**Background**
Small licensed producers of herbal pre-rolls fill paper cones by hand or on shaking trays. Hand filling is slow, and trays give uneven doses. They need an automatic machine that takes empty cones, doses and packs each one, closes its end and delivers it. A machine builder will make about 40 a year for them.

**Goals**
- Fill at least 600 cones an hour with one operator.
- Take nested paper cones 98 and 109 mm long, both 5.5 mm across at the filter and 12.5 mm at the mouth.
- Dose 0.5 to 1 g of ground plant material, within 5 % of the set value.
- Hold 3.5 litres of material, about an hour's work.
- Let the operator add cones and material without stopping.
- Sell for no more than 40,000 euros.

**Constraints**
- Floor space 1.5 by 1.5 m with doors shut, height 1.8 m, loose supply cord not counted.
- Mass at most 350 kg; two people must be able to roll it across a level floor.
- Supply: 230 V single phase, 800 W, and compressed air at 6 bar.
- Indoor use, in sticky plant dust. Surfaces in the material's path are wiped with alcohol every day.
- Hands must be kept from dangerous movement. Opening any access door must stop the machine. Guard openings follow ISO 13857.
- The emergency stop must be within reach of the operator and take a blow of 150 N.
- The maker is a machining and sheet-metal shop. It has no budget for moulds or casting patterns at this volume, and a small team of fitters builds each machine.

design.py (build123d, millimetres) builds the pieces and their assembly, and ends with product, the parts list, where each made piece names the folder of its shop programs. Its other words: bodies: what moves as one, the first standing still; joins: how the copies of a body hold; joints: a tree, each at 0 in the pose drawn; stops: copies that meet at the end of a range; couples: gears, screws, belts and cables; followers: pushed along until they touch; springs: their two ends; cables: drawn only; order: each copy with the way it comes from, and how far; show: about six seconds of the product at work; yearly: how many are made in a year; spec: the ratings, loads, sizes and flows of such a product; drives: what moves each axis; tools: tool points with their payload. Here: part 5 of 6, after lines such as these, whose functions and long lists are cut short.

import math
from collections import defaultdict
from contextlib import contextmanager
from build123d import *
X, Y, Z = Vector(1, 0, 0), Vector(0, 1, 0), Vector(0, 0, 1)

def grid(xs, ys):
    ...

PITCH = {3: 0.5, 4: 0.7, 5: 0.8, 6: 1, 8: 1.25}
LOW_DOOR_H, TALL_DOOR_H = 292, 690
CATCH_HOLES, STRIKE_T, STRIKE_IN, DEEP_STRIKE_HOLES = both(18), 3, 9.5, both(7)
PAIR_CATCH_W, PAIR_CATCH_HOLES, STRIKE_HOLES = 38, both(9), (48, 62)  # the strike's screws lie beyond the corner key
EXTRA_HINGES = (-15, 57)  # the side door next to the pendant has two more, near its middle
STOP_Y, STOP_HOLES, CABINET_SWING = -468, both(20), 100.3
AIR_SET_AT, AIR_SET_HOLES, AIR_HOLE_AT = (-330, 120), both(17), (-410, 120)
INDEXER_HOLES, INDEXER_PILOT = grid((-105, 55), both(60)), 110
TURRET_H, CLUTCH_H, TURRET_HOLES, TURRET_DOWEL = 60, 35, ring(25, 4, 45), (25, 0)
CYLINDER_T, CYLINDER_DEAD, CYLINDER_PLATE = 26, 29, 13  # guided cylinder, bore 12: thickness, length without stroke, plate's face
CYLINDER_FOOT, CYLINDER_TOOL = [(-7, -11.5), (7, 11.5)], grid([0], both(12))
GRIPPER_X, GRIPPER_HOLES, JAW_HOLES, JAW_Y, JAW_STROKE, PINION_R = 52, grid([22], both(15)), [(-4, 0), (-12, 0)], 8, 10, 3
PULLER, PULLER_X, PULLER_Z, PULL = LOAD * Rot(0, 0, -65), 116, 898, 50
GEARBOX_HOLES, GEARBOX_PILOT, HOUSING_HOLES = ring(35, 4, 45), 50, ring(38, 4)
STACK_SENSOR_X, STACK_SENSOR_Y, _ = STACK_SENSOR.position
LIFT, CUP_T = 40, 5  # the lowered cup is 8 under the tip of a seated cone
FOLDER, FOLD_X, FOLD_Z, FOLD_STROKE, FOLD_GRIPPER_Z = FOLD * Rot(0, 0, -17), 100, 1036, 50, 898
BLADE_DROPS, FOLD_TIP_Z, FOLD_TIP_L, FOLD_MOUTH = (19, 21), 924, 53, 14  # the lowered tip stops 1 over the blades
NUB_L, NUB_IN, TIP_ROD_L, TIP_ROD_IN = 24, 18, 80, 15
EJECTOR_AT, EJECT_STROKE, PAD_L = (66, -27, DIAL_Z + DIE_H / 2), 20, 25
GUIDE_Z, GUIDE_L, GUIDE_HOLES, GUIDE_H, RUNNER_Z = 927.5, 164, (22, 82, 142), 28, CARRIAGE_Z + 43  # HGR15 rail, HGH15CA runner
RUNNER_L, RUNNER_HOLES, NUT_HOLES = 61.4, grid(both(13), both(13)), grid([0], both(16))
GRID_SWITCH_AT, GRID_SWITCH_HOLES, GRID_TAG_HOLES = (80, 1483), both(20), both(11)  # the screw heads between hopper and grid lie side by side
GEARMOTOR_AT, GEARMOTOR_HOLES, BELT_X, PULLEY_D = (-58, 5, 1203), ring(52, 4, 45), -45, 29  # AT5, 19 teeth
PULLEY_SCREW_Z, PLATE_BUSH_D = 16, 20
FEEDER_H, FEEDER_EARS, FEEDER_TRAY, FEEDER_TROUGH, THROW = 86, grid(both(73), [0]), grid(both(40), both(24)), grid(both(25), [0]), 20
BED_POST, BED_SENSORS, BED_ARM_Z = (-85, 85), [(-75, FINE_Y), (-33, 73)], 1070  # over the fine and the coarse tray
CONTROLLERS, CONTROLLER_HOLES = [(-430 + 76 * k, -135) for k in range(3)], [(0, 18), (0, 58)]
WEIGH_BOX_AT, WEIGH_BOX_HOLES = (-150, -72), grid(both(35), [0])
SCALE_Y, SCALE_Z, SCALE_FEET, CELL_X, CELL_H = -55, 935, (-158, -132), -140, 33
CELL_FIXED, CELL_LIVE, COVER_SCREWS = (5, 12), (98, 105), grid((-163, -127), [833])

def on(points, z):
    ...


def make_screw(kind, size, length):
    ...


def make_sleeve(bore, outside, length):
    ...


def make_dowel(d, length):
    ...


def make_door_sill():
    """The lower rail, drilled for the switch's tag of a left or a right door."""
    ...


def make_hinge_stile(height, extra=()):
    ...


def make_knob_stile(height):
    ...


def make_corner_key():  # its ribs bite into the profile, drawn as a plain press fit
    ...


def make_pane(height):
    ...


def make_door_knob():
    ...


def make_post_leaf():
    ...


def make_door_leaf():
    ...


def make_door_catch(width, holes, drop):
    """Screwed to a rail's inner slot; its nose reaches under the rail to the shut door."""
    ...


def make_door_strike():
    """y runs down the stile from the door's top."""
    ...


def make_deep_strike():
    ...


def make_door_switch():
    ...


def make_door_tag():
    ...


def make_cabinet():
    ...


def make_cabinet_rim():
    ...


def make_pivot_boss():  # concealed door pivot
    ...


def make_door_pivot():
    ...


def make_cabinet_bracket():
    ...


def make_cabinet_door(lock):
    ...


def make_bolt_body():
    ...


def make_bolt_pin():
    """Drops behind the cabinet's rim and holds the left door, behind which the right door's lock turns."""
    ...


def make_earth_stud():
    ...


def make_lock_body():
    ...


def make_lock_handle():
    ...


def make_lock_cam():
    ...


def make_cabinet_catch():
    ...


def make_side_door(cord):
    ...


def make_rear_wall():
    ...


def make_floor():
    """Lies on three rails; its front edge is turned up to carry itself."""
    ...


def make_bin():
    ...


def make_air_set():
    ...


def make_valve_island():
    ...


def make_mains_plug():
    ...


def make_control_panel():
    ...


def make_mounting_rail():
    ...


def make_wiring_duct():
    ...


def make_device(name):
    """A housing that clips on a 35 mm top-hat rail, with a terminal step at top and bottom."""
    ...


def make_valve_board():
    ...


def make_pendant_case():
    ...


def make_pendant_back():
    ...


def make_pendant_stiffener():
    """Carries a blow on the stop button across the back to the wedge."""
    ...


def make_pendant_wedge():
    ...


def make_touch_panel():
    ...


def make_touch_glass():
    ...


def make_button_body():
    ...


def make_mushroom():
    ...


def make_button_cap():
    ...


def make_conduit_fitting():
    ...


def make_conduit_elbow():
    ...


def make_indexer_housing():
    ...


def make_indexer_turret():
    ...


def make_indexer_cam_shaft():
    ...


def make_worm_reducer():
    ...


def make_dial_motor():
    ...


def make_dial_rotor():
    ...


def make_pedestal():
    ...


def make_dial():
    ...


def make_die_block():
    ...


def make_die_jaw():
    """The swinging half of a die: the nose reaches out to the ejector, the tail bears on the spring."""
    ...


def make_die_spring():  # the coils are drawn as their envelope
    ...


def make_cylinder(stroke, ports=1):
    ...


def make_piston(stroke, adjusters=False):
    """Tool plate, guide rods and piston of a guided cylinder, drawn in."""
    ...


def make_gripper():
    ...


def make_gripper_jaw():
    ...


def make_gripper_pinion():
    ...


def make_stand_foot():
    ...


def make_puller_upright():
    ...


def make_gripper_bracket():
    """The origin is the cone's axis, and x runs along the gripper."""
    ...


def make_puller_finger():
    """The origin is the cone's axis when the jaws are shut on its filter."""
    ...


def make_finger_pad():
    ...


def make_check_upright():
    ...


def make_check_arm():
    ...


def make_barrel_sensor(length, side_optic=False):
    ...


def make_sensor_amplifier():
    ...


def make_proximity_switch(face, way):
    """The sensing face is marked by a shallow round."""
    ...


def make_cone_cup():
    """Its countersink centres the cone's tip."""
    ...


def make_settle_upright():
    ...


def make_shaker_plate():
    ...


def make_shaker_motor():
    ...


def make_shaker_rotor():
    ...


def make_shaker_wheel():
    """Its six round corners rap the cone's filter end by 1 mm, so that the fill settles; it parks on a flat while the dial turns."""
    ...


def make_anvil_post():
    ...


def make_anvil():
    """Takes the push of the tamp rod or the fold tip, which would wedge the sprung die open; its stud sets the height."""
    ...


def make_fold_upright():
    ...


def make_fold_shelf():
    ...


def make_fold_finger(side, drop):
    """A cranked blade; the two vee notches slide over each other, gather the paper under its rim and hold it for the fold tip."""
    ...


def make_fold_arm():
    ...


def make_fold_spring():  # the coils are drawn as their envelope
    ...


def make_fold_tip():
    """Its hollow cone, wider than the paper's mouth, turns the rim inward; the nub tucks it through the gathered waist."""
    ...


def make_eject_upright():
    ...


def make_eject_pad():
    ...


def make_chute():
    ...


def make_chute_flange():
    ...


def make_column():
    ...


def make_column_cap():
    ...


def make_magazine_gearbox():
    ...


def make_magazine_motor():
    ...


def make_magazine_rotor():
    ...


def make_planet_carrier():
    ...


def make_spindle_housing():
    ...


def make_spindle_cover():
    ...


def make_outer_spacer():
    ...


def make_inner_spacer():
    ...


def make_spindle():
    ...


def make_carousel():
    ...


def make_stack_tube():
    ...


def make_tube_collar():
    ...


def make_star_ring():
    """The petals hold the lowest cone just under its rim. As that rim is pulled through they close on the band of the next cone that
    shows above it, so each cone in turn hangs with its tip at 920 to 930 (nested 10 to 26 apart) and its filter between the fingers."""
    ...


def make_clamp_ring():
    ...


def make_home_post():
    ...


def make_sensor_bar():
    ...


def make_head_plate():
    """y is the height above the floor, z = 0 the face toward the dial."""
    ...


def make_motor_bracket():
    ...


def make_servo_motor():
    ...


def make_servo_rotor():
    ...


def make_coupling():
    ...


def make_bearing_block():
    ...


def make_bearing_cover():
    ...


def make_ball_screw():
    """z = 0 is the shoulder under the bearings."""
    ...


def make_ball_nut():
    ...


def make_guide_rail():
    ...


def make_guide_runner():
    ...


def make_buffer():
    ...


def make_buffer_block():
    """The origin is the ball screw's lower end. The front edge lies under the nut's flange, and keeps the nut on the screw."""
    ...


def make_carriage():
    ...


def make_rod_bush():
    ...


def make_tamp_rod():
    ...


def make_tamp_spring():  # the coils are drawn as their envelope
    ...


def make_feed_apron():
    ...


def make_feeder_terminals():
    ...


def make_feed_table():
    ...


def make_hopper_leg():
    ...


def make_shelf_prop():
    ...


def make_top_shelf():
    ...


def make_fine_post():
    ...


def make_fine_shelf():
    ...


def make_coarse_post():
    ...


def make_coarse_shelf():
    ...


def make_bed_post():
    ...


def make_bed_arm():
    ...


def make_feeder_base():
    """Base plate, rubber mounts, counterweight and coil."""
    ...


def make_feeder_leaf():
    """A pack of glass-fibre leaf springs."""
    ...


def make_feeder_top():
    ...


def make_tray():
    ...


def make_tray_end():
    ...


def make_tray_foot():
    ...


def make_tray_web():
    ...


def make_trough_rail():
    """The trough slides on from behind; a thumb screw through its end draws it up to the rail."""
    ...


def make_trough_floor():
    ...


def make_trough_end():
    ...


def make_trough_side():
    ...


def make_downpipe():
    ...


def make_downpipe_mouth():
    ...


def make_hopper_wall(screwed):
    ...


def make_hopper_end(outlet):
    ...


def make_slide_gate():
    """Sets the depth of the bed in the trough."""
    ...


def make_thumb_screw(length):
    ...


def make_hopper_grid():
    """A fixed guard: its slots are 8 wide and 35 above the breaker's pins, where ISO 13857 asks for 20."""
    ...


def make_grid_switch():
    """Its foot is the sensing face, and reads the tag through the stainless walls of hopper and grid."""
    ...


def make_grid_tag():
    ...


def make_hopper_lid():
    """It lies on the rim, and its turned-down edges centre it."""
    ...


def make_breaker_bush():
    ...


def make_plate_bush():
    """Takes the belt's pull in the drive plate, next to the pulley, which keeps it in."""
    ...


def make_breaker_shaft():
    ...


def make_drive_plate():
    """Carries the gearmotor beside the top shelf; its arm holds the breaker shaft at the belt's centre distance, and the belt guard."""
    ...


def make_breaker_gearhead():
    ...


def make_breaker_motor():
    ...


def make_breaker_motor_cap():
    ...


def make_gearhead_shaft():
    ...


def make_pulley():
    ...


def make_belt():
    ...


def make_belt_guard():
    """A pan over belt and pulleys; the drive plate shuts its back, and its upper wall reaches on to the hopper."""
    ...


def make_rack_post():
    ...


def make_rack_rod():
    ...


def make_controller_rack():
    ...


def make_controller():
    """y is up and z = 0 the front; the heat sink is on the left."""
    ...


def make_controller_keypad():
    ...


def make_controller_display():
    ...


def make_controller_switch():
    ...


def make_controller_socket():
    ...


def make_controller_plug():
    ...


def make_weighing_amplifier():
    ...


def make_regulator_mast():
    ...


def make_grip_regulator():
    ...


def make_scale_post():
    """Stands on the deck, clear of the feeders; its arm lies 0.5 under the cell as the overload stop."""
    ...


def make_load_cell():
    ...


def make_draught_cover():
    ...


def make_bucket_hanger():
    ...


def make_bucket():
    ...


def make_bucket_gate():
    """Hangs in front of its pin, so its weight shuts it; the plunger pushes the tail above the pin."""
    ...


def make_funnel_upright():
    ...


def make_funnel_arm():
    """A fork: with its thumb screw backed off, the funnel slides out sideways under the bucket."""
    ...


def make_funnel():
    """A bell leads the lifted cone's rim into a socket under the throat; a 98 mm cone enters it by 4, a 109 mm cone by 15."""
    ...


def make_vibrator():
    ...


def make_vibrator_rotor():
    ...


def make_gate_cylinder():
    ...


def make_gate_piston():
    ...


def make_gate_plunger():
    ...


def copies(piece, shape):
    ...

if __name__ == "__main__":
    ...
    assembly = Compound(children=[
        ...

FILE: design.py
        *copies("Door sill", make_door_sill()),  # Door sill
        *copies("Low hinge stile", make_hinge_stile(LOW_DOOR_H)),  # Low hinge stile
        *copies("Tall hinge stile", make_hinge_stile(TALL_DOOR_H)),  # Tall hinge stile
        *copies("Right hinge stile", make_hinge_stile(TALL_DOOR_H, EXTRA_HINGES)),  # Right hinge stile
        *copies("Low knob stile", make_knob_stile(LOW_DOOR_H)),  # Low knob stile
        *copies("Tall knob stile", make_knob_stile(TALL_DOOR_H)),  # Tall knob stile
        *copies("Corner key", make_corner_key()),  # Corner key
        *copies("Low pane", make_pane(LOW_DOOR_H)),  # Low pane
        *copies("Tall pane", make_pane(TALL_DOOR_H)),  # Tall pane
        *copies("Door knob", make_door_knob()),  # Door knob
        *copies("Post leaf", make_post_leaf()),  # Post leaf
        *copies("Black post leaf", make_post_leaf()),  # Black post leaf
        *copies("Door leaf", make_door_leaf()),  # Door leaf
        *copies("Black door leaf", make_door_leaf()),  # Black door leaf
        *copies("Door catch", make_door_catch(60, CATCH_HOLES, 38)),  # Door catch
        *copies("Pair catch", make_door_catch(PAIR_CATCH_W, PAIR_CATCH_HOLES, 33)),  # Pair catch
        *copies("Door strike", make_door_strike()),  # Door strike
        *copies("Deep strike", make_deep_strike()),  # Deep strike
        *copies("Door switch", make_door_switch()),  # Door switch
        *copies("Door tag", make_door_tag()),  # Door tag
        *copies("Cabinet", make_cabinet()),  # Cabinet
        *copies("Cabinet rim", make_cabinet_rim()),  # Cabinet rim
        *copies("Pivot boss", make_pivot_boss()),  # Pivot boss
        *copies("Door pivot", make_door_pivot()),  # Door pivot
        *copies("Cabinet bracket", make_cabinet_bracket()),  # Cabinet bracket
        *copies("Left cabinet door", make_cabinet_door(lock=False)),  # Left cabinet door
        *copies("Right cabinet door", make_cabinet_door(lock=True)),  # Right cabinet door
        *copies("Bolt body", make_bolt_body()),  # Bolt body
        *copies("Bolt pin", make_bolt_pin()),  # Bolt pin
        *copies("Earth stud", make_earth_stud()),  # Earth stud
        *copies("Lock body", make_lock_body()),  # Lock body
        *copies("Lock handle", make_lock_handle()),  # Lock handle
        *copies("Lock cam", make_lock_cam()),  # Lock cam
        *copies("Cabinet catch", make_cabinet_catch()),  # Cabinet catch
        *copies("Right side door", make_side_door(cord=False)),  # Right side door
        *copies("Left side door", make_side_door(cord=True)),  # Left side door
        *copies("Rear wall", make_rear_wall()),  # Rear wall
        *copies("Floor", make_floor()),  # Floor
        *copies("Bin", make_bin()),  # Bin
        *copies("Air set", make_air_set()),  # Air set
        *copies("Valve island", make_valve_island()),  # Valve island
        *copies("Mains plug", make_mains_plug()),  # Mains plug
        *copies("Control panel", make_control_panel()),  # Control panel
        *copies("Mounting rail", make_mounting_rail()),  # Mounting rail
        *copies("Wiring duct", make_wiring_duct()),  # Wiring duct
        *copies("Terminal row", make_device("Terminal row")),  # Terminal row
        *copies("Isolator", make_device("Isolator")),  # Isolator
        *copies("Breaker", make_device("Breaker")),  # Breaker
        *copies("Mains filter", make_device("Mains filter")),  # Mains filter
        *copies("Power supply", make_device("Power supply")),  # Power supply
        *copies("Contactor", make_device("Contactor")),  # Contactor
        *copies("Safety relay", make_device("Safety relay")),  # Safety relay
        *copies("PLC", make_device("PLC")),  # PLC
        *copies("Inverter", make_device("Inverter")),  # Inverter
        *copies("Stepper driver", make_device("Stepper driver")),  # Stepper driver
        *copies("Motor relay", make_device("Motor relay")),  # Motor relay
        *copies("Servo drive", make_device("Servo drive")),  # Servo drive
        *copies("Valve board", make_valve_board()),  # Valve board
        *copies("Pendant case", make_pendant_case()),  # Pendant case
        *copies("Pendant back", make_pendant_back()),  # Pendant back
        *copies("Pendant stiffener", make_pendant_stiffener()),  # Pendant stiffener
        *copies("Pendant wedge", make_pendant_wedge()),  # Pendant wedge
        *copies("Touch panel", make_touch_panel()),  # Touch panel
        *copies("Touch glass", make_touch_glass()),  # Touch glass
        *copies("Button body", make_button_body()),  # Button body
        *copies("Panel nut", make_sleeve(22, 29, 6)),  # Panel nut
        *copies("Emergency body", make_button_body()),  # Emergency body
        *copies("Emergency mushroom", make_mushroom()),  # Emergency mushroom
        *copies("Stop mushroom", make_mushroom()),  # Stop mushroom
        *copies("Reset cap", make_button_cap()),  # Reset cap
        *copies("Start cap", make_button_cap()),  # Start cap
        *copies("Conduit fitting", make_conduit_fitting()),  # Conduit fitting
        *copies("Conduit elbow", make_conduit_elbow()),  # Conduit elbow
        *copies("Indexer housing", make_indexer_housing()),  # Indexer housing
        *copies("Indexer turret", make_indexer_turret()),  # Indexer turret
        *copies("Indexer cam shaft", make_indexer_cam_shaft()),  # Indexer cam shaft
        *copies("Worm reducer", make_worm_reducer()),  # Worm reducer
        *copies("Dial motor", make_dial_motor()),  # Dial motor
        *copies("Dial rotor", make_dial_rotor()),  # Dial rotor
        *copies("Pedestal", make_pedestal()),  # Pedestal
        *copies("Dial", make_dial()),  # Dial
        *copies("Die block", make_die_block()),  # Die block
        *copies("Die jaw", make_die_jaw()),  # Die jaw
        *copies("Die spring", make_die_spring()),  # Die spring
        *copies("Puller cylinder", make_cylinder(PULL)),  # Puller cylinder
        *copies("Lift cylinder", make_cylinder(LIFT)),  # Lift cylinder
        *copies("Fold cylinder", make_cylinder(FOLD_STROKE, ports=-1)),  # Fold cylinder
        *copies("Eject cylinder", make_cylinder(EJECT_STROKE, ports=-1)),  # Eject cylinder
        *copies("Puller piston", make_piston(PULL)),  # Puller piston
        *copies("Lift piston", make_piston(LIFT)),  # Lift piston
        *copies("Fold piston", make_piston(FOLD_STROKE, adjusters=True)),  # Fold piston
        *copies("Eject piston", make_piston(EJECT_STROKE)),  # Eject piston
        *copies("Gripper", make_gripper()),  # Gripper
        *copies("Gripper jaw", make_gripper_jaw()),  # Gripper jaw
        *copies("Gripper pinion", make_gripper_pinion()),  # Gripper pinion
        *copies("Stand foot", make_stand_foot()),  # Stand foot
        *copies("Puller upright", make_puller_upright()),  # Puller upright
        *copies("Gripper bracket", make_gripper_bracket()),  # Gripper bracket
        *copies("Puller finger", make_puller_finger()),  # Puller finger
        *copies("Finger pad", make_finger_pad()),  # Finger pad
        *copies("Check upright", make_check_upright()),  # Check upright
        *copies("Check arm", make_check_arm()),  # Check arm
        *copies("Cone sensor", make_barrel_sensor(50)),  # Cone sensor
        *copies("Stack sensor", make_barrel_sensor(100, side_optic=True)),  # Stack sensor
        *copies("Level sensor", make_barrel_sensor(36)),  # Level sensor
        *copies("Bed sensor", make_barrel_sensor(50)),  # Bed sensor
        *copies("Sensor amplifier", make_sensor_amplifier()),  # Sensor amplifier
        *copies("Proximity switch", make_proximity_switch((-10.5, 0, 24), -Z)),  # Proximity switch
        *copies("Limit switch", make_proximity_switch((-16, 0, 16), X)),  # Limit switch
        *copies("Cone cup", make_cone_cup()),  # Cone cup
        *copies("Settle upright", make_settle_upright()),  # Settle upright
        *copies("Shaker plate", make_shaker_plate()),  # Shaker plate
        *copies("Shaker motor", make_shaker_motor()),  # Shaker motor
        *copies("Shaker rotor", make_shaker_rotor()),  # Shaker rotor
        *copies("Shaker wheel", make_shaker_wheel()),  # Shaker wheel
        *copies("Anvil post", make_anvil_post()),  # Anvil post
        *copies("Anvil", make_anvil()),  # Anvil
        *copies("Fold upright", make_fold_upright()),  # Fold upright
        *copies("Fold shelf", make_fold_shelf()),  # Fold shelf
        *copies("Outer fold finger", make_fold_finger(1, BLADE_DROPS[0])),  # Outer fold finger
        *copies("Inner fold finger", make_fold_finger(-1, BLADE_DROPS[1])),  # Inner fold finger
        *copies("Fold arm", make_fold_arm()),  # Fold arm

        *copies("Tip rod", make_dowel(6, TIP_ROD_L)),  # Tip rod
        *copies("Fold tip", make_fold_tip()),  # Fold tip
        *copies("Tip nub", make_dowel(3, NUB_L)),  # Tip nub
        *copies("Fold spring", make_fold_spring()),  # Fold spring
        *copies("Eject upright", make_eject_upright()),  # Eject upright
        *copies("Eject pad", make_eject_pad()),  # Eject pad
        *copies("Chute", make_chute()),  # Chute
        *copies("Chute flange", make_chute_flange()),  # Chute flange
        *copies("Column", make_column()),  # Column
        *copies("Column cap", make_column_cap()),  # Column cap
        *copies("Magazine gearbox", make_magazine_gearbox()),  # Magazine gearbox
        *copies("Magazine motor", make_magazine_motor()),  # Magazine motor
        *copies("Magazine rotor", make_magazine_rotor()),  # Magazine rotor
        *copies("Planet carrier", make_planet_carrier()),  # Planet carrier
        *copies("Spindle housing", make_spindle_housing()),  # Spindle housing
        *copies("Spindle cover", make_spindle_cover()),  # Spindle cover
        *copies("Outer spacer", make_outer_spacer()),  # Outer spacer
        *copies("Inner spacer", make_inner_spacer()),  # Inner spacer
        *copies("Spindle", make_spindle()),  # Spindle
        *copies("Carousel", make_carousel()),  # Carousel
        *copies("Stack tube", make_stack_tube()),  # Stack tube
        *copies("Tube collar", make_tube_collar()),  # Tube collar
        *copies("Star ring", make_star_ring()),  # Star ring
        *copies("Clamp ring", make_clamp_ring()),  # Clamp ring
        *copies("Home post", make_home_post()),  # Home post
        *copies("Sensor bar", make_sensor_bar()),  # Sensor bar
        *copies("Head plate", make_head_plate()),  # Head plate
        *copies("Motor bracket", make_motor_bracket()),  # Motor bracket
        *copies("Servo motor", make_servo_motor()),  # Servo motor
        *copies("Servo rotor", make_servo_rotor()),  # Servo rotor
        *copies("Coupling", make_coupling()),  # Coupling
        *copies("Bearing block", make_bearing_block()),  # Bearing block
        *copies("Bearing cover", make_bearing_cover()),  # Bearing cover
        *copies("Ball screw", make_ball_screw()),  # Ball screw
        *copies("Ball nut", make_ball_nut()),  # Ball nut
        *copies("Guide rail", make_guide_rail()),  # Guide rail
        *copies("Guide runner", make_guide_runner()),  # Guide runner
        *copies("Buffer", make_buffer()),  # Buffer
        *copies("Buffer block", make_buffer_block()),  # Buffer block
        *copies("Carriage", make_carriage()),  # Carriage
        *copies("Rod bush", make_rod_bush()),  # Rod bush
        *copies("Tamp rod", make_tamp_rod()),  # Tamp rod
        *copies("Tamp spring", make_tamp_spring()),  # Tamp spring
        *copies("Feed apron", make_feed_apron()),  # Feed apron
        *copies("Feeder terminals", make_feeder_terminals()),  # Feeder terminals
        *copies("Feed table", make_feed_table()),  # Feed table
        *copies("Hopper leg", make_hopper_leg()),  # Hopper leg
        *copies("Shelf prop", make_shelf_prop()),  # Shelf prop
        *copies("Top shelf", make_top_shelf()),  # Top shelf
        *copies("Fine post", make_fine_post()),  # Fine post
        *copies("Fine shelf", make_fine_shelf()),  # Fine shelf
        *copies("Coarse post", make_coarse_post()),  # Coarse post
        *copies("Coarse shelf", make_coarse_shelf()),  # Coarse shelf
        *copies("Bed post", make_bed_post()),  # Bed post
        *copies("Bed arm", make_bed_arm()),  # Bed arm
        *copies("Feeder base", make_feeder_base()),  # Feeder base
        *copies("Feeder leaf", make_feeder_leaf()),  # Feeder leaf
        *copies("Feeder top", make_feeder_top()),  # Feeder top
        *copies("Tray", make_tray()),  # Tray
        *copies("Tray end", make_tray_end()),  # Tray end
        *copies("Tray foot", make_tray_foot()),  # Tray foot
        *copies("Tray web", make_tray_web()),  # Tray web
        *copies("Trough rail", make_trough_rail()),  # Trough rail
        *copies("Trough thumb screw", make_thumb_screw(20)),  # Trough thumb screw
        *copies("Trough floor", make_trough_floor()),  # Trough floor
        *copies("Trough end", make_trough_end()),  # Trough end
        *copies("Trough side", make_trough_side()),  # Trough side
        *copies("Downpipe", make_downpipe()),  # Downpipe
        *copies("Downpipe mouth", make_downpipe_mouth()),  # Downpipe mouth
        *copies("Hopper front", make_hopper_wall(screwed=False)),  # Hopper front
        *copies("Hopper back", make_hopper_wall(screwed=True)),  # Hopper back
        *copies("Hopper end", make_hopper_end(outlet=False)),  # Hopper end
        *copies("Hopper outlet end", make_hopper_end(outlet=True)),  # Hopper outlet end
        *copies("Slide gate", make_slide_gate()),  # Slide gate
        *copies("Thumb screw", make_thumb_screw(8)),  # Thumb screw
        *copies("Hopper grid", make_hopper_grid()),  # Hopper grid
        *copies("Grid switch", make_grid_switch()),  # Grid switch
        *copies("Grid tag", make_grid_tag()),  # Grid tag
        *copies("Hopper lid", make_hopper_lid()),  # Hopper lid
        *copies("Breaker bush", make_breaker_bush()),  # Breaker bush
        *copies("Plate bush", make_plate_bush()),  # Plate bush
        *copies("Breaker shaft", make_breaker_shaft()),  # Breaker shaft
        *copies("Drive plate", make_drive_plate()),  # Drive plate
        *copies("Breaker gearhead", make_breaker_gearhead()),  # Breaker gearhead
        *copies("Breaker motor", make_breaker_motor()),  # Breaker motor
        *copies("Breaker motor cap", make_breaker_motor_cap()),  # Breaker motor cap
        *copies("Gearhead shaft", make_gearhead_shaft()),  # Gearhead shaft
        *copies("Pulley", make_pulley()),  # Pulley
        *copies("Belt", make_belt()),  # Belt
        *copies("Belt guard", make_belt_guard()),  # Belt guard
        *copies("Rack post", make_rack_post()),  # Rack post
        *copies("Rack rod", make_rack_rod()),  # Rack rod
        *copies("Controller rack", make_controller_rack()),  # Controller rack
        *copies("Controller", make_controller()),  # Controller
        *copies("Controller keypad", make_controller_keypad()),  # Controller keypad
        *copies("Controller display", make_controller_display()),  # Controller display
        *copies("Controller switch", make_controller_switch()),  # Controller switch
        *copies("Controller socket", make_controller_socket()),  # Controller socket
        *copies("Controller plug", make_controller_plug()),  # Controller plug
        *copies("Weighing amplifier", make_weighing_amplifier()),  # Weighing amplifier
        *copies("Regulator mast", make_regulator_mast()),  # Regulator mast
        *copies("Grip regulator", make_grip_regulator()),  # Grip regulator
        *copies("Scale post", make_scale_post()),  # Scale post
        *copies("Load cell", make_load_cell()),  # Load cell
        *copies("Draught cover", make_draught_cover()),  # Draught cover
        *copies("Bucket hanger", make_bucket_hanger()),  # Bucket hanger
        *copies("Bucket", make_bucket()),  # Bucket
        *copies("Bucket gate", make_bucket_gate()),  # Bucket gate
        *copies("Funnel upright", make_funnel_upright()),  # Funnel upright
        *copies("Funnel arm", make_funnel_arm()),  # Funnel arm
        *copies("Funnel", make_funnel()),  # Funnel
        *copies("Funnel thumb screw", make_thumb_screw(16)),  # Funnel thumb screw
        *copies("Vibrator", make_vibrator()),  # Vibrator
        *copies("Vibrator rotor", make_vibrator_rotor()),  # Vibrator rotor
        *copies("Gate cylinder", make_gate_cylinder()),  # Gate cylinder
        *copies("Gate piston", make_gate_piston()),  # Gate piston
        *copies("Gate plunger", make_gate_plunger()),  # Gate plunger
        *copies("Button screw M4x6", make_screw("Button", 4, 6)),  # Button screw M4x6
        *copies("Button screw M4x8", make_screw("Button", 4, 8)),  # Button screw M4x8
        *copies("Button screw M4x10", make_screw("Button", 4, 10)),  # Button screw M4x10
        *copies("Button screw M4x12", make_screw("Button", 4, 12)),  # Button screw M4x12
        *copies("Button screw M5x10", make_screw("Button", 5, 10)),  # Button screw M5x10
        *copies("Button screw M5x12", make_screw("Button", 5, 12)),  # Button screw M5x12
        *copies("Button screw M5x16", make_screw("Button", 5, 16)),  # Button screw M5x16
        *copies("Button screw M5x30", make_screw("Button", 5, 30)),  # Button screw M5x30
        *copies("Button screw M6x12", make_screw("Button", 6, 12)),  # Button screw M6x12
        *copies("Button screw M6x16", make_screw("Button", 6, 16)),  # Button screw M6x16
        *copies("Button screw M8x20", make_screw("Button", 8, 20)),  # Button screw M8x20
        *copies("Cap screw M3x8", make_screw("Cap", 3, 8)),  # Cap screw M3x8
        *copies("Cap screw M3x12", make_screw("Cap", 3, 12)),  # Cap screw M3x12
        *copies("Cap screw M3x40", make_screw("Cap", 3, 40)),  # Cap screw M3x40
        *copies("Cap screw M4x12", make_screw("Cap", 4, 12)),  # Cap screw M4x12
        *copies("Cap screw M4x14", make_screw("Cap", 4, 14)),  # Cap screw M4x14
        *copies("Cap screw M4x16", make_screw("Cap", 4, 16)),  # Cap screw M4x16
        *copies("Cap screw M4x20", make_screw("Cap", 4, 20)),  # Cap screw M4x20
        *copies("Cap screw M4x30", make_screw("Cap", 4, 30)),  # Cap screw M4x30
        *copies("Cap screw M4x35", make_screw("Cap", 4, 35)),  # Cap screw M4x35
        *copies("Cap screw M5x16", make_screw("Cap", 5, 16)),  # Cap screw M5x16
        *copies("Cap screw M5x20", make_screw("Cap", 5, 20)),  # Cap screw M5x20
        *copies("Cap screw M5x22", make_screw("Cap", 5, 22)),  # Cap screw M5x22
        *copies("Cap screw M5x25", make_screw("Cap", 5, 25)),  # Cap screw M5x25
        *copies("Cap screw M5x30", make_screw("Cap", 5, 30)),  # Cap screw M5x30
        *copies("Cap screw M6x16", make_screw("Cap", 6, 16)),  # Cap screw M6x16
        *copies("Cap screw M6x18", make_screw("Cap", 6, 18)),  # Cap screw M6x18
        *copies("Cap screw M6x20", make_screw("Cap", 6, 20)),  # Cap screw M6x20
        *copies("Cap screw M6x25", make_screw("Cap", 6, 25)),  # Cap screw M6x25
        *copies("Cap screw M6x30", make_screw("Cap", 6, 30)),  # Cap screw M6x30
        *copies("Cap screw M6x40", make_screw("Cap", 6, 40)),  # Cap screw M6x40
        *copies("Cap screw M6x60", make_screw("Cap", 6, 60)),  # Cap screw M6x60
        *copies("Cap screw M6x70", make_screw("Cap", 6, 70)),  # Cap screw M6x70
        *copies("Cap screw M8x25", make_screw("Cap", 8, 25)),  # Cap screw M8x25
        *copies("Cap screw M8x30", make_screw("Cap", 8, 30)),  # Cap screw M8x30
        *copies("Flat screw M4x12", make_screw("Flat", 4, 12)),  # Flat screw M4x12
        *copies("Flat screw M5x12", make_screw("Flat", 5, 12)),  # Flat screw M5x12
        *copies("Flat screw M5x16", make_screw("Flat", 5, 16)),  # Flat screw M5x16
        *copies("Flat screw M6x25", make_screw("Flat", 6, 25)),  # Flat screw M6x25
        *copies("Flat screw M6x30", make_screw("Flat", 6, 30)),  # Flat screw M6x30
        *copies("Set screw M3x4", make_screw("Set", 3, 4)),  # Set screw M3x4
        *copies("Set screw M4x4", make_screw("Set", 4, 4)),  # Set screw M4x4
        *copies("Set screw M4x5", make_screw("Set", 4, 5)),  # Set screw M4x5
        *copies("Set screw M4x8", make_screw("Set", 4, 8)),  # Set screw M4x8
        *copies("Set screw M4x10", make_screw("Set", 4, 10)),  # Set screw M4x10
        *copies("Set screw M5x10", make_screw("Set", 5, 10)),  # Set screw M5x10
        *copies("Set screw M5x16", make_screw("Set", 5, 16)),  # Set screw M5x16
        *copies("Set screw M6x6", make_screw("Set", 6, 6)),  # Set screw M6x6
        *copies("Set screw M6x40", make_screw("Set", 6, 40)),  # Set screw M6x40
    ])


def female(size, mouths, depth, way=-Z, pitch=None):
    return [{"male": False, "d": size, "pitch": pitch or PITCH[size], "from": list(mouth), "to": list(Vector(mouth) + way * depth)} for mouth in mouths]


def male(size, start, end, pitch=None):
    return [{"male": True, "d": size, "pitch": pitch or PITCH[size], "from": [0, 0, start], "to": [0, 0, end]}]


ALU, EXTRUDED, STAINLESS, ACETAL = "aluminium 6061-T6", "aluminium 6063-T6", "stainless steel 304", "acetal (POM)"
STEEL, MILD, GALVANISED, SHAFT_STEEL = "steel DC01", "mild steel S235", "galvanised steel DX51D", "steel C45"
BRONZE, ACRYLIC, PVC, SILICONE, FR4 = "phosphor bronze", "acrylic", "PVC", "silicone", "FR4"
IVORY, GREY, DULL = "#c4c6ba paint", "#8b8d88 paint", "#5d5f57 steel"
INDEXER = "eight-stop cam indexer gearbox with overload clutch, dwell and overload switches, 30:1 worm reducer and 230 V 180 W brake motor"
MAGAZINE_DRIVE = "stepper motor NEMA 23, 24 V 2 A, with 10:1 planetary gearbox"
SERVO = "flat servo motor 230 V 200 W, 0.64 N m, 80 flange, with brake and 17-bit encoder"
FEEDER = "electromagnetic linear feeder drive 230 V 20 W on rubber mounts"
BREAKER_DRIVE = "induction motor 230 V 25 W with 30:1 gearbox, 90 frame"
CONTROLLER = "variable-frequency feeder controller 230 V 1.5 A, with 24 V run, second-speed and sensor inputs"
EMERGENCY_STOP = "emergency stop switch IEC 60947-5-5, 22 mm, 24 V, latching, twist to release, two direct-opening NC contacts"
VIBRATION_MOTOR = "encapsulated vibration motor 24 V 3 W, 5000 rpm, 25 x 26, with M5 stud"
PISTON_THREADS = female(4, on(CYLINDER_TOOL, CYLINDER_PLATE), 10) + female(5, [(0, 0, CYLINDER_PLATE)], 8)
SCREW_STANDARDS = {"Cap": "ISO4762", "Button": "ISO7380", "Flat": "ISO10642", "Set": "ISO4026"}
FEEDERS = ("bulk feeder", "coarse feeder", "fine feeder")

product = {
    "name": "Rotary pre-roll cone filling machine",
    "yearly": 40,
    "pieces": {
        "Hammer nut M5": {"bought": "hammer nut M5 for slot 8", "finish": "zinc steel", "grams": 4, "threads": female(5, [(0, 0, -1)], 8)},
        "Hammer nut M6": {"bought": "hammer nut M6 for slot 8", "finish": "zinc steel", "grams": 4, "threads": female(6, [(0, 0, -1)], 8)},
        "Nut M4": {"bought": "ISO4032 M4"},
        "Nut M6": {"bought": "ISO4032 M6"},
        "Lock nut M3": {"bought": "ISO10511 M3"},
        "Lock nut M6": {"bought": "ISO7040 M6"},
        "Seat washer": {"bought": "large washer ISO 7093, 6.4 x 18 x 1.6, stainless", "finish": "stainless steel", "grams": 3},
        "Tapping screw": {"bought": "TAPPING 3.5x9.5", "finish": "stainless steel"},
        "Bearing nut": {"bought": "ISO4035 M8x1"},
        "Sensor nut": {"bought": "ISO4035 M12x1"},
        "Clinch nut M4": {"bought": "CLINCH M4"},
        "Clinch nut M5": {"bought": "CLINCH M5"},
        "Panel standoff": {"bought": "STANDOFF M5x10"},
        "Board standoff": {"bought": "STANDOFF M3x12"},
        "Spindle bearing inner": {"bought": "BEARING 6005"},
        "Spindle bearing outer": {"bought": "BEARING 6005"},
        "Screw bearing inner": {"bought": "angular contact ball bearing 708 AC, 8 x 22 x 7", "finish": "steel", "grams": 4},
        "Screw bearing outer": {"bought": "angular contact ball bearing 708 AC, 8 x 22 x 7", "finish": "steel", "grams": 8},
        "Dowel": {"bought": "ISO2338 6x16"},
        "Small dowel": {"bought": "ISO2338 3x10"},
        "Diamond pin": {"bought": "diamond locating pin DIN 6321 form C, head 6 x 7, shank 4 x 6, hardened and ground", "finish": "steel", "grams": 1.5},
        "Breaker pin": {"bought": "ISO2338 4x80", "finish": "stainless steel", "material": "stainless steel 304"},
        "Jaw pivot": {"bought": "shoulder screw ISO 7379 6 x 20, M5", "finish": "stainless steel", "grams": 8, "threads": male(5, -20, -29)},
        "Rod collar": {"bought": "set collar DIN 705, bore 6, stainless", "finish": "stainless steel", "grams": 5, "threads": female(4, [(-6, 0, 4)], 3, X)},
        "Shaft collar": {"bought": "set collar DIN 705, bore 12, stainless", "finish": "stainless steel", "grams": 24, "threads": female(6, [(-11, 0, 6)], 5, X)},
        "Cable bush": {"bought": "snap-in cable bush, hole 32, for sheet 1.5", "finish": "black plastic", "material": "PA6", "grams": 3},
        "Deck bush": {"bought": "snap-in cable bush, hole 32, for plate 15", "finish": "black plastic", "material": "PA6", "grams": 5},
        "Mains seal": {"bought": "membrane grommet IP65, hole 32, for five leads", "finish": "black rubber", "material": "rubber EPDM", "grams": 3},
        "Single seal": {"bought": "membrane grommet IP65, hole 32, for one lead", "finish": "black rubber", "material": "rubber EPDM", "grams": 3},
        "Twin seal": {"bought": "membrane grommet IP65, hole 32, for two leads", "finish": "black rubber", "material": "rubber EPDM", "grams": 3},
        "Signal seal": {"bought": "membrane grommet IP65, hole 32, for up to twenty leads", "finish": "black rubber", "material": "rubber EPDM", "grams": 3},
        "Conduit seal": {"bought": "membrane grommet IP65, hole 32, for conduit 18", "finish": "black rubber", "material": "rubber EPDM", "grams": 3},
        "Cord grip": {"bought": "snap-in cable gland IP65 with strain relief, hole 32, for cord 8", "finish": "black plastic", "material": "PA6", "grams": 6},
        "Cord gland": {"bought": "cable gland M16 with strain relief", "finish": "black plastic", "material": "PA6", "grams": 9, "threads": male(16, 0, -9, 1.5)},
        "Gland nut": {"bought": "lock nut M16 x 1.5 for glands", "finish": "black plastic", "material": "PA6", "grams": 2, "threads": female(16, [(0, 0, 5)], 5, pitch=1.5)},
        "Left post": {"folder": "left_post", "material": EXTRUDED, "finish": "anodised aluminium"},
        "Right post": {"folder": "right_post", "material": EXTRUDED, "finish": "anodised aluminium"},
        "Rear post": {"folder": "rear_post", "material": EXTRUDED, "finish": "anodised aluminium"},
        "Rail": {"folder": "rail", "material": EXTRUDED, "finish": "anodised aluminium"},
        "Rail strip": {"folder": "rail_strip", "material": PVC, "finish": "black plastic"},
        "Low strip": {"folder": "low_strip", "material": PVC, "finish": "black plastic"},
        "Door strip": {"folder": "door_strip", "material": PVC, "finish": "black plastic"},
        "Left strip": {"folder": "left_strip", "material": PVC, "finish": "black plastic"},
        "Right strip": {"folder": "right_strip", "material": PVC, "finish": "black plastic"},
        "Post cap": {"bought": "end cap for 40 x 40 profile", "finish": "black plastic", "material": "PA6", "grams": 6},
        "Caster plate": {"folder": "caster_plate", "material": MILD, "finish": "dark grey paint"},
        "Caster top": {"bought": "levelling caster GD-60F, 250 kg", "finish": "dark grey paint", "grams": 300},
        "Caster body": {"bought": "levelling caster GD-60F, 250 kg", "finish": "#e6e2cf paint", "grams": 520},
        "Caster wheel": {"bought": "levelling caster GD-60F, 250 kg", "finish": "black plastic", "grams": 70},
        "Caster foot": {"bought": "levelling caster GD-60F, 250 kg", "finish": "black plastic", "grams": 210},
        "Caster adjuster": {"bought": "levelling caster GD-60F, 250 kg", "finish": "#5a1512 plastic", "grams": 20},
        "Deck": {"folder": "deck", "material": ALU, "finish": "anodised aluminium"},
        "Door rail": {"folder": "door_rail", "material": EXTRUDED, "finish": "anodised aluminium"},
        "Door sill": {"folder": "door_sill", "material": EXTRUDED, "finish": "anodised aluminium"},
        "Low hinge stile": {"folder": "low_hinge_stile", "material": EXTRUDED, "finish": "anodised aluminium"},
        "Tall hinge stile": {"folder": "tall_hinge_stile", "material": EXTRUDED, "finish": "anodised aluminium"},
        "Right hinge stile": {"folder": "right_hinge_stile", "material": EXTRUDED, "finish": "anodised aluminium"},
        "Low knob stile": {"folder": "low_knob_stile", "material": EXTRUDED, "finish": "anodised aluminium"},
        "Tall knob stile": {"folder": "tall_knob_stile", "material": EXTRUDED, "finish": "anodised aluminium"},
        "Corner key": {"bought": "ribbed die-cast corner key for door profile, 15 x 10.5", "finish": "aluminium", "grams": 20},
        "Low pane": {"folder": "low_pane", "material": ACRYLIC, "finish": "clear"},
        "Tall pane": {"folder": "tall_pane", "material": ACRYLIC, "finish": "clear"},
        "Door knob": {"bought": "stainless mushroom knob 22, M5", "finish": "chrome", "grams": 30, "threads": female(5, [(0, 0, 0)], 13, Z)},
        "Post leaf": {"bought": "die-cast profile hinge 54 x 42", "finish": "zinc", "grams": 40},
        "Black post leaf": {"bought": "die-cast profile hinge 54 x 42, black", "finish": "black paint", "grams": 40},
        "Door leaf": {"bought": "die-cast profile hinge 54 x 42", "finish": "zinc", "grams": 35},
        "Black door leaf": {"bought": "die-cast profile hinge 54 x 42, black", "finish": "black paint", "grams": 35},
        "Door catch": {"bought": "magnetic door catch with two-channel safety switch, 24 V", "finish": "grey plastic", "grams": 70},
        "Pair catch": {"bought": "double magnetic catch 38 mm for slot 8", "finish": "grey plastic", "grams": 35},
        "Door strike": {"bought": "steel strike 66 x 14 x 3 for a magnetic catch", "finish": "zinc steel", "grams": 21},
        "Deep strike": {"bought": "steel strike with coded tag for the door catch, on a spacer with two M4 inserts", "finish": "grey plastic", "grams": 11, "threads": female(4, on(grid(DEEP_STRIKE_HOLES, [0]), 0), 12)},
        "Door switch": {"bought": "coded two-channel safety switch ISO 14119 type 4, 24 V, range 10 mm", "finish": "grey plastic", "grams": 35},
        "Door tag": {"bought": "coded tag for the door safety switch", "finish": "grey plastic", "grams": 5},
        "Cabinet": {"folder": "cabinet", "material": STEEL, "finish": IVORY},
        "Cabinet rim": {"folder": "cabinet_rim", "material": STEEL, "finish": IVORY},
        "Pivot boss": {"folder": "pivot_boss", "material": MILD, "finish": IVORY},
        "Door pivot": {"bought": "set screw with dog point ISO 4028 M8 x 20", "finish": "stainless steel", "grams": 6, "threads": male(8, 0, -15.5)},
        "Cabinet bracket": {"bought": "angle bracket 36 x 36 for slot 8", "finish": "zinc steel", "grams": 50},
        "Left cabinet door": {"folder": "left_cabinet_door", "material": STEEL, "finish": IVORY},
        "Right cabinet door": {"folder": "right_cabinet_door", "material": STEEL, "finish": IVORY},
        "Bolt body": {"bought": "self-clinching spring plunger with lock-out, pin 6.35, throw 8", "finish": "zinc steel", "grams": 9},
        "Bolt pin": {"bought": "self-clinching spring plunger with lock-out, pin 6.35, throw 8", "finish": "zinc steel", "grams": 11},
        "Earth stud": {"bought": "STUD M4x10"},
        "Lock body": {"bought": "flush swing-handle cabinet lock 82 x 28, clip-in", "finish": "chrome", "grams": 110},
        "Lock handle": {"bought": "flush swing-handle cabinet lock 82 x 28, clip-in", "finish": "zinc", "grams": 28, "threads": female(4, [(0, -24, -23)], 12, Z)},
        "Lock cam": {"bought": "cam 65 long for a cabinet lock, square 7", "finish": "zinc steel", "grams": 25},
        "Cabinet catch": {"bought": "double magnetic catch 60 mm", "finish": "grey plastic", "grams": 50, "threads": female(4, on(grid(STOP_HOLES, [18]), 0), 10, Z)},
        "Right side door": {"folder": "right_side_door", "material": STEEL, "finish": IVORY},
        "Left side door": {"folder": "left_side_door", "material": STEEL, "finish": IVORY},
        "Rear wall": {"folder": "rear_wall", "material": STEEL, "finish": IVORY},
        "Floor": {"folder": "floor", "material": STEEL, "finish": IVORY},
        "Bin": {"folder": "bin", "material": STAINLESS, "finish": "stainless steel"},
        "Air set": {"bought": "filter regulator G1/4 with inlet plug, gauge, pressure switch and 24 V dump valve", "finish": "dark grey plastic", "grams": 650, "threads": female(5, on(grid(AIR_SET_HOLES, [0]), 0), 12, Z)},
        "Valve island": {"bought": "valve island, eight 5/2 valves 24 V 1 W, with 16 sensor inputs, silencers and two separately fed zones", "finish": "aluminium", "grams": 1300},
        "Mains plug": {"bought": "mains plug CEE 7/7, 230 V 16 A, with earth", "finish": "black plastic", "grams": 50},
        "Control panel": {"folder": "control_panel", "material": GALVANISED, "finish": "zinc steel"},
        "Mounting rail": {"bought": "top-hat rail EN 60715 35 x 7.5, 690 long", "finish": "zinc steel", "grams": 230},
        "Wiring duct": {"bought": "slotted wiring duct 60 x 60, 820 long", "finish": "grey plastic", "material": "PVC", "grams": 380},
        "Terminal row": {"bought": "terminal block, twelve four-level rail terminals 2.5 mm2, 400 V 20 A, with earth foot", "finish": "grey plastic", "grams": 200},
        "Isolator": {"bought": "two-pole isolator switch 230 V 20 A", "finish": "red plastic", "grams": 180},
        "Breaker": {"bought": "two-pole circuit breaker 230 V C10 (resettable fuse) with 30 mA residual-current trip, type F", "finish": "white plastic", "grams": 230},
        "Mains filter": {"bought": "mains filter 230 V 10 A", "finish": "zinc steel", "grams": 350},
        "Power supply": {"bought": "power supply 230 V to 24 V 150 W", "finish": "aluminium", "grams": 650},
        "Contactor": {"bought": "contactor 230 V 9 A, coil 24 V", "finish": "dark grey plastic", "grams": 480},
        "Safety relay": {"bought": "two-channel safety relay 24 V", "finish": "yellow plastic", "grams": 200},
        "PLC": {"bought": "PLC 24 V, 40 inputs, 32 outputs, three pulse axes, RS-485", "finish": "dark grey plastic", "grams": 1100},
        "Inverter": {"bought": "inverter 230 V 0.4 kW with brake output", "finish": "dark grey plastic", "grams": 900},
        "Stepper driver": {"bought": "stepper driver 24 V 4.2 A", "finish": "black plastic", "grams": 280},
        "Motor relay": {"bought": "relay 230 V 6 A, coil 24 V, with run capacitor", "finish": "grey plastic", "grams": 130},
        "Servo drive": {"bought": "servo drive 230 V 200 W with brake output", "finish": "black plastic", "grams": 900},
        "Valve board": {"folder": "valve_board", "material": FR4, "finish": "green"},
        "Pendant case": {"folder": "pendant_case", "material": STEEL, "finish": GREY},
        "Pendant back": {"folder": "pendant_back", "material": STEEL, "finish": GREY},
        "Pendant stiffener": {"folder": "pendant_stiffener", "material": MILD, "finish": GREY},
        "Pendant wedge": {"folder": "pendant_wedge", "material": ALU, "finish": "anodised aluminium"},
        "Touch panel": {"bought": "touch panel, 7 inch, 24 V 8 W, with spring clips", "finish": "#16171d plastic", "grams": 600},
        "Touch glass": {"bought": "touch panel, 7 inch, 24 V 8 W, with spring clips", "finish": "#b4f4f6 plastic", "grams": 50},
        "Button body": {"bought": "push button switch, 22 mm, 24 V, with contact block and legend holder", "finish": "black plastic", "grams": 40, "threads": male(22, 0, -14, 1)},
        "Panel nut": {"bought": "ring nut M22 x 1", "finish": "black plastic", "material": "PA6", "grams": 3, "threads": female(22, [(0, 0, 6)], 6, pitch=1)},
        "Emergency body": {"bought": EMERGENCY_STOP, "finish": "black plastic", "grams": 50, "threads": male(22, 0, -14, 1)},
        "Emergency mushroom": {"bought": EMERGENCY_STOP, "finish": "#b02531 plastic", "grams": 12},
        "Stop mushroom": {"bought": "push button switch, 22 mm, 24 V, with contact block and legend holder", "finish": "#b02531 plastic", "grams": 12},
        "Reset cap": {"bought": "push button switch, 22 mm, 24 V, with contact block and legend holder", "finish": "#c9a825 plastic", "grams": 3},
        "Start cap": {"bought": "push button switch, 22 mm, 24 V, with contact block and legend holder", "finish": "#1f5c49 plastic", "grams": 3},
        "Conduit fitting": {"bought": "straight fitting M22 for corrugated conduit 18", "finish": "black plastic", "material": "PA6", "grams": 12, "threads": male(22, 0, -10, 1)},
        "Conduit elbow": {"bought": "elbow union for corrugated conduit 18, with fixing foot", "finish": "black plastic", "material": "PA6", "grams": 30},
        "Indexer housing": {"bought": INDEXER, "finish": "dark grey paint", "grams": 14500, "threads": female(8, on(INDEXER_HOLES, 0), 18)},
        "Indexer turret": {"bought": INDEXER, "finish": "steel", "grams": 6000, "threads": female(6, on(TURRET_HOLES, TURRET_H), 14)},
        "Indexer cam shaft": {"bought": INDEXER, "finish": "steel", "grams": 2700},
        "Worm reducer": {"bought": INDEXER, "finish": "#9aa3b5 paint", "grams": 2300},
        "Dial motor": {"bought": INDEXER, "finish": "dark grey paint", "grams": 4600},
        "Dial rotor": {"bought": INDEXER, "finish": "steel", "grams": 1100},
        "Pedestal": {"folder": "pedestal", "material": ALU, "finish": "anodised aluminium"},
        "Dial": {"folder": "dial", "material": ALU, "finish": "anodised aluminium"},
        "Die block": {"folder": "die_block", "material": ACETAL, "finish": "black plastic"},
        "Die jaw": {"folder": "die_jaw", "material": ACETAL, "finish": "black plastic"},
        "Die spring": {"folder": "die_spring", "material": STAINLESS, "finish": "stainless steel"},
        "Puller cylinder": {"bought": "guided air cylinder, bore 12, stroke 50, with reed switches and flow controls", "finish": "dark grey paint", "grams": 270},
        "Lift cylinder": {"bought": "guided air cylinder, bore 12, stroke 40, with reed switches and flow controls", "finish": "anodised aluminium", "grams": 235, "threads": female(5, on(CYLINDER_FOOT, -CYLINDER_DEAD - LIFT), 9, Z)},
        "Fold cylinder": {"bought": "guided air cylinder, bore 12, stroke 50, with stroke adjusters, reed switches and flow controls", "finish": "anodised aluminium", "grams": 270},
        "Eject cylinder": {"bought": "guided air cylinder, bore 12, stroke 20, with reed switches and flow controls", "finish": "anodised aluminium", "grams": 180},
        "Puller piston": {"bought": "guided air cylinder, bore 12, stroke 50, with reed switches and flow controls", "finish": "steel", "grams": 130, "threads": PISTON_THREADS},
        "Lift piston": {"bought": "guided air cylinder, bore 12, stroke 40, with reed switches and flow controls", "finish": "steel", "grams": 120, "threads": PISTON_THREADS},
        "Fold piston": {"bought": "guided air cylinder, bore 12, stroke 50, with stroke adjusters, reed switches and flow controls", "finish": "steel", "grams": 330, "threads": PISTON_THREADS},
        "Eject piston": {"bought": "guided air cylinder, bore 12, stroke 20, with reed switches and flow controls", "finish": "steel", "grams": 100, "threads": PISTON_THREADS},
        "Gripper": {"bought": "parallel gripper air cylinder with rack and pinion, bore 12, 10 a jaw, with reed switches", "finish": "dark grey paint", "grams": 150, "threads": female(4, on(GRIPPER_HOLES, 12), 24)},
        "Gripper jaw": {"bought": "parallel gripper air cylinder with rack and pinion, bore 12, 10 a jaw, with reed switches", "finish": "steel", "grams": 18, "threads": female(3, on(JAW_HOLES, 6), 12)},
        "Gripper pinion": {"bought": "parallel gripper air cylinder with rack and pinion, bore 12, 10 a jaw, with reed switches", "finish": "steel", "grams": 1},
        "Stand foot": {"folder": "stand_foot", "material": ALU, "finish": "anodised aluminium"},
        "Puller upright": {"folder": "puller_upright", "material": ALU, "finish": "anodised aluminium"},
        "Gripper bracket": {"folder": "gripper_bracket", "material": ALU, "finish": "anodised aluminium"},
        "Puller finger": {"folder": "puller_finger", "material": ALU, "finish": "anodised aluminium"},
        "Finger pad": {"folder": "finger_pad", "material": "rubber NBR", "finish": "black rubber"},
        "Check upright": {"folder": "check_upright", "material": ALU, "finish": "anodised aluminium"},
        "Check arm": {"folder": "check_arm", "material": ALU, "finish": "dark grey paint", "threads": female(12, [(0, 0, 8)], 8, pitch=1)},
        "Cone sensor": {"bought": "diffuse photoelectric sensor M12, 24 V", "finish": "chrome", "grams": 25, "threads": male(12, 0, 44, 1)},
        "Stack sensor": {"bought": "laser sensor M12 with side optic and plug, 24 V", "finish": "chrome", "grams": 45, "threads": male(12, 0, 94, 1)},
        "Level sensor": {"bought": "laser level sensor M12, 24 V", "finish": "chrome", "grams": 20, "threads": male(12, 0, 30, 1)},
        "Bed sensor": {"bought": "photoelectric sensor M12 with background suppression, 24 V", "finish": "chrome", "grams": 25, "threads": male(12, 0, 44, 1)},
        "Sensor amplifier": {"bought": "sensor amplifier 24 V", "finish": "#283070 plastic", "grams": 20},
        "Proximity switch": {"bought": "inductive proximity sensor 24 V, block type, top sensing, range 4 mm", "finish": "black plastic", "grams": 15},
        "Limit switch": {"bought": "inductive proximity sensor 24 V, block type, front sensing, range 4 mm", "finish": "black plastic", "grams": 15},
        "Cone cup": {"folder": "cone_cup", "material": ALU, "finish": "anodised aluminium"},
        "Settle upright": {"folder": "settle_upright", "material": ALU, "finish": "anodised aluminium"},
        "Shaker plate": {"folder": "shaker_plate", "material": ALU, "finish": "anodised aluminium"},
        "Shaker motor": {"bought": "stepper motor NEMA 23, 76 long, 24 V 2 A, 1.2 N m", "finish": "#15171f paint", "grams": 800},
        "Shaker rotor": {"bought": "stepper motor NEMA 23, 76 long, 24 V 2 A, 1.2 N m", "finish": "steel", "grams": 250},
        "Shaker wheel": {"folder": "shaker_wheel", "material": ACETAL, "finish": "#b9ad7a plastic"},
        "Anvil post": {"folder": "anvil_post", "material": ALU, "finish": "anodised aluminium"},
        "Anvil": {"folder": "anvil", "material": STAINLESS, "finish": "stainless steel", "threads": female(6, [(0, 0, 0)], 12, Z)},
        "Fold upright": {"folder": "fold_upright", "material": ALU, "finish": "anodised aluminium"},
        "Fold shelf": {"folder": "fold_shelf", "material": ALU, "finish": "anodised aluminium"},
        "Outer fold finger": {"folder": "outer_fold_finger", "material": STAINLESS, "finish": "stainless steel"},
        "Inner fold finger": {"folder": "inner_fold_finger", "material": STAINLESS, "finish": "stainless steel"},
        "Fold arm": {"folder": "fold_arm", "material": ALU, "finish": "anodised aluminium"},
        "Tip rod": {"bought": "ISO2338 6x80", "finish": "stainless steel", "material": "stainless steel 420"},
        "Fold tip": {"folder": "fold_tip", "material": STAINLESS, "finish": "stainless steel"},
        "Tip nub": {"bought": "ISO2338 3x24", "finish": "stainless steel", "material": "stainless steel 420"},
        "Fold spring": {"folder": "fold_spring", "material": STAINLESS, "finish": "stainless steel"},
        "Eject upright": {"folder": "eject_upright", "material": ALU, "finish": "anodised aluminium"},
        "Eject pad": {"folder": "eject_pad", "material": ALU, "finish": "anodised aluminium", "threads": female(5, [(0, 0, 0)], 10, Z)},
        "Chute": {"folder": "chute", "material": STAINLESS, "finish": "stainless steel"},
        "Chute flange": {"folder": "chute_flange", "material": STAINLESS, "finish": "stainless steel"},
        "Column": {"folder": "column", "material": EXTRUDED, "finish": "anodised aluminium"},
        "Column cap": {"folder": "column_cap", "material": ALU, "finish": "anodised aluminium"},
        "Magazine gearbox": {"bought": MAGAZINE_DRIVE, "finish": "aluminium", "grams": 750, "threads": female(5, on(GEARBOX_HOLES, 0), 12)},
        "Magazine motor": {"bought": MAGAZINE_DRIVE, "finish": "black paint", "grams": 520},
        "Magazine rotor": {"bought": MAGAZINE_DRIVE, "finish": "steel", "grams": 180},
        "Planet carrier": {"bought": MAGAZINE_DRIVE, "finish": "steel", "grams": 250},
        "Spindle housing": {"folder": "spindle_housing", "material": ALU, "finish": "anodised aluminium"},
        "Spindle cover": {"folder": "spindle_cover", "material": STAINLESS, "finish": "stainless steel"},
        "Outer spacer": {"folder": "outer_spacer", "material": ALU, "finish": "aluminium"},
        "Inner spacer": {"folder": "inner_spacer", "material": ALU, "finish": "aluminium"},
        "Spindle": {"folder": "spindle", "material": SHAFT_STEEL, "finish": "blackened steel"},
        "Carousel": {"folder": "carousel", "material": ALU, "finish": "anodised aluminium"},
        "Stack tube": {"folder": "stack_tube", "material": STAINLESS, "finish": "chrome"},
        "Tube collar": {"folder": "tube_collar", "material": STAINLESS, "finish": "chrome"},
        "Star ring": {"folder": "star_ring", "material": SILICONE, "finish": "white rubber"},
        "Clamp ring": {"folder": "clamp_ring", "material": STAINLESS, "finish": "stainless steel"},
        "Home post": {"folder": "home_post", "material": STAINLESS, "finish": "chrome"},
        "Sensor bar": {"folder": "sensor_bar", "material": ALU, "finish": "anodised aluminium", "threads": female(12, [(STACK_SENSOR_X, STACK_SENSOR_Y, 6)], 12, pitch=1)},
        "Head plate": {"folder": "head_plate", "material": ALU, "finish": "anodised aluminium"},
        "Motor bracket": {"folder": "motor_bracket", "material": ALU, "finish": "anodised aluminium"},
        "Servo motor": {"bought": SERVO, "finish": "#101012 paint", "grams": 1500},
        "Servo rotor": {"bought": SERVO, "finish": "steel", "grams": 400},
        "Coupling": {"bought": "clamp-type disc coupling 34 x 38, bores 14 and 6, with its clamp screws", "finish": "blackened steel", "grams": 80},
        "Bearing block": {"folder": "bearing_block", "material": ALU, "finish": "anodised aluminium"},
        "Bearing cover": {"folder": "bearing_cover", "material": STAINLESS, "finish": "stainless steel"},
        "Ball screw": {"bought": "ball screw 12 x 5 with flanged nut, end machined", "finish": "steel", "grams": 170, "threads": male(8, 14, 21, 1)},
        "Ball nut": {"bought": "ball screw 12 x 5 with flanged nut, end machined", "finish": "steel", "grams": 130},
        "Guide rail": {"bought": "linear guide rail HGR15, 164 long", "finish": "steel", "grams": 240},
        "Guide runner": {"bought": "linear guide runner HGH15CA with wipers, pitch moment 100 N m", "finish": "steel", "grams": 180, "threads": female(4, on(RUNNER_HOLES, GUIDE_H), 5)},
        "Buffer": {"bought": "urethane rubber buffer 12 x 15, 90 Shore A, with M5 stud", "finish": "black rubber", "grams": 4, "threads": male(5, 0, -8)},
        "Carriage": {"folder": "carriage", "material": ALU, "finish": "anodised aluminium"},
        "Rod bush": {"folder": "rod_bush", "material": BRONZE, "finish": "bronze"},
        "Tamp rod": {"folder": "tamp_rod", "material": STAINLESS, "finish": "stainless steel"},
        "Tamp spring": {"folder": "tamp_spring", "material": STAINLESS, "finish": "stainless steel"},
        "Feed apron": {"folder": "feed_apron", "material": ALU, "finish": "anodised aluminium"},
        "Feeder terminals": {"bought": "covered terminal block, four two-level ways, 230 V 10 A", "finish": "#2d3566 plastic", "grams": 60},
        "Feed table": {"folder": "feed_table", "material": ALU, "finish": "anodised aluminium"},
        "Hopper leg": {"folder": "hopper_leg", "material": ALU, "finish": "anodised aluminium"},
        "Shelf prop": {"folder": "shelf_prop", "material": ALU, "finish": "anodised aluminium"},
        "Top shelf": {"folder": "top_shelf", "material": ALU, "finish": "anodised aluminium"},
        "Fine post": {"folder": "fine_post", "material": ALU, "finish": "anodised aluminium"},
        "Fine shelf": {"folder": "fine_shelf", "material": ALU, "finish": "anodised aluminium"},
        "Coarse post": {"folder": "coarse_post", "material": ALU, "finish": "anodised aluminium"},
        "Coarse shelf": {"folder": "coarse_shelf", "material": ALU, "finish": "anodised aluminium"},
        "Bed post": {"folder": "bed_post", "material": ALU, "finish": "anodised aluminium"},
        "Bed arm": {"folder": "bed_arm", "material": ALU, "finish": "anodised aluminium", "threads": female(12, on(BED_SENSORS, 8), 8, pitch=1)},
        "Feeder base": {"bought": FEEDER, "finish": "#27335f paint", "grams": 2300},
        "Feeder leaf": {"bought": FEEDER, "finish": "#7a5a35 plastic", "grams": 30},
        "Feeder top": {"bought": FEEDER, "finish": "aluminium", "grams": 340, "threads": female(4, on(FEEDER_TRAY, FEEDER_H), 12) + female(5, on(FEEDER_TROUGH, FEEDER_H), 12)},
        "Tray": {"folder": "tray", "material": STAINLESS, "finish": "stainless steel"},
        "Tray end": {"folder": "tray_end", "material": STAINLESS, "finish": "stainless steel"},
        "Tray foot": {"folder": "tray_foot", "material": STAINLESS, "finish": "stainless steel"},
        "Tray web": {"folder": "tray_web", "material": STAINLESS, "finish": "stainless steel"},
        "Trough rail": {"folder": "trough_rail", "material": ALU, "finish": "anodised aluminium"},
        "Trough thumb screw": {"bought": "knurled thumb screw DIN 653 M4 x 20, stainless", "finish": "stainless steel", "grams": 7, "threads": male(4, 0, -20)},
        "Trough floor": {"folder": "trough_floor", "material": ALU, "finish": "anodised aluminium"},
        "Trough end": {"folder": "trough_end", "material": ALU, "finish": "anodised aluminium"},
        "Trough side": {"folder": "trough_side", "material": STAINLESS, "finish": "stainless steel"},
        "Downpipe": {"folder": "downpipe", "material": STAINLESS, "finish": DULL},
        "Downpipe mouth": {"folder": "downpipe_mouth", "material": STAINLESS, "finish": DULL},
        "Hopper front": {"folder": "hopper_front", "material": STAINLESS, "finish": DULL},
        "Hopper back": {"folder": "hopper_back", "material": STAINLESS, "finish": DULL},
        "Hopper end": {"folder": "hopper_end", "material": STAINLESS, "finish": "stainless steel"},
        "Hopper outlet end": {"folder": "hopper_outlet_end", "material": STAINLESS, "finish": "stainless steel"},
        "Slide gate": {"folder": "slide_gate", "material": STAINLESS, "finish": "stainless steel"},
        "Thumb screw": {"bought": "knurled thumb screw DIN 653 M4 x 8, stainless", "finish": "stainless steel", "grams": 6, "threads": male(4, 0, -8)},
        "Hopper grid": {"folder": "hopper_grid", "material": STAINLESS, "finish": "stainless steel"},
        "Grid switch": {"bought": "coded magnetic two-channel safety switch ISO 14119 type 4, 24 V, range 10 mm through stainless steel, with two M4 inserts", "finish": "grey plastic", "grams": 30, "threads": female(4, on(grid(GRID_SWITCH_HOLES, [0]), 0), 6, Z)},
        "Grid tag": {"bought": "coded magnet for the grid's safety switch, with two M4 inserts", "finish": "grey plastic", "grams": 12, "threads": female(4, on(grid(GRID_TAG_HOLES, [0]), 0), 5, Z)},
        "Hopper lid": {"folder": "hopper_lid", "material": STAINLESS, "finish": DULL},
        "Breaker bush": {"folder": "breaker_bush", "material": ACETAL, "finish": "black plastic"},
        "Plate bush": {"folder": "plate_bush", "material": ACETAL, "finish": "black plastic"},
        "Breaker shaft": {"folder": "breaker_shaft", "material": STAINLESS, "finish": "stainless steel"},
        "Drive plate": {"folder": "drive_plate", "material": ALU, "finish": "anodised aluminium"},
        "Breaker gearhead": {"bought": BREAKER_DRIVE, "finish": "#b5b5a5 paint", "grams": 900, "threads": female(5, on(GEARMOTOR_HOLES, 0), 14)},

        "Breaker motor": {"bought": BREAKER_DRIVE, "finish": "#0e0e12 paint", "grams": 1900},
        "Breaker motor cap": {"bought": BREAKER_DRIVE, "finish": "aluminium", "grams": 150},
        "Gearhead shaft": {"bought": BREAKER_DRIVE, "finish": "steel", "grams": 200},
        "Pulley": {"bought": "timing pulley AT5, 19 teeth, for belt 10, bore 12", "finish": "aluminium", "grams": 25, "threads": female(4, [(-11, 0, PULLEY_SCREW_Z)], 5, X)},
        "Belt": {"bought": "timing belt 10 AT5/525 with steel cords", "finish": "black rubber", "material": "TPU", "grams": 18},  # bears 490 N; the motor's peak is 265 N
        "Belt guard": {"folder": "belt_guard", "material": STAINLESS, "finish": "stainless steel"},
        "Rack post": {"folder": "rack_post", "material": ALU, "finish": "anodised aluminium"},
        "Rack rod": {"folder": "rack_rod", "material": STAINLESS, "finish": "chrome"},
        "Controller rack": {"folder": "controller_rack", "material": ALU, "finish": "anodised aluminium"},
        "Controller": {"bought": CONTROLLER, "finish": "#80704f paint", "grams": 600, "threads": female(4, [(x, 0, -y) for x, y in CONTROLLER_HOLES], 10, Y)},
        "Controller keypad": {"bought": CONTROLLER, "finish": "#c6cac6 plastic", "grams": 20},
        "Controller display": {"bought": CONTROLLER, "finish": "#d0202c plastic", "grams": 5},
        "Controller switch": {"bought": CONTROLLER, "finish": "#c8241c plastic", "grams": 5},
        "Controller socket": {"bought": CONTROLLER, "finish": "chrome", "grams": 20},
        "Controller plug": {"bought": CONTROLLER, "finish": "#a9b8cc plastic", "grams": 8},
        "Weighing amplifier": {"bought": "load cell amplifier 24 V, RS-485, in a stainless box", "finish": "stainless steel", "grams": 550, "threads": female(4, on(WEIGH_BOX_HOLES, 0), 10, Z)},
        "Regulator mast": {"folder": "regulator_mast", "material": ALU, "finish": "anodised aluminium"},
        "Grip regulator": {"bought": "miniature air regulator with knob, 4 mm ports", "finish": "black plastic", "grams": 70},
        "Scale post": {"folder": "scale_post", "material": ALU, "finish": "anodised aluminium"},
        "Load cell": {"bought": "single-point load cell 300 g, 110 x 10 x 33", "finish": "aluminium", "grams": 60, "threads": female(3, on(grid(CELL_LIVE, [0]), CELL_H), 8)},
        "Draught cover": {"folder": "draught_cover", "material": STAINLESS, "finish": "stainless steel"},
        "Bucket hanger": {"folder": "bucket_hanger", "material": STAINLESS, "finish": "stainless steel"},
        "Bucket": {"folder": "bucket", "material": STAINLESS, "finish": "stainless steel"},
        "Bucket gate": {"folder": "bucket_gate", "material": STAINLESS, "finish": "stainless steel"},
        "Funnel upright": {"folder": "funnel_upright", "material": ALU, "finish": "anodised aluminium"},
        "Funnel arm": {"folder": "funnel_arm", "material": ALU, "finish": "anodised aluminium"},
        "Funnel": {"folder": "funnel", "material": STAINLESS, "finish": "stainless steel"},
        "Funnel thumb screw": {"bought": "knurled thumb screw DIN 653 M4 x 16, stainless", "finish": "stainless steel", "grams": 7, "threads": male(4, 0, -16)},
        "Vibrator": {"bought": VIBRATION_MOTOR, "finish": "stainless steel", "grams": 30, "threads": male(5, 0, -10)},
        "Vibrator rotor": {"bought": VIBRATION_MOTOR, "finish": "steel", "grams": 20},
        "Gate cylinder": {"bought": "pen air cylinder, bore 10, stroke 10, with reed switch", "finish": "stainless steel", "grams": 25, "threads": male(8, 0, 12, 1)},
        "Gate piston": {"bought": "pen air cylinder, bore 10, stroke 10, with reed switch", "finish": "steel", "grams": 8, "threads": male(4, 26, 40)},
        "Gate plunger": {"folder": "gate_plunger", "material": ACETAL, "finish": "white plastic", "threads": female(4, [(0, 0, 0)], 10, Z)},
        "Buffer block": {"folder": "buffer_block", "material": ALU, "finish": "anodised aluminium"},
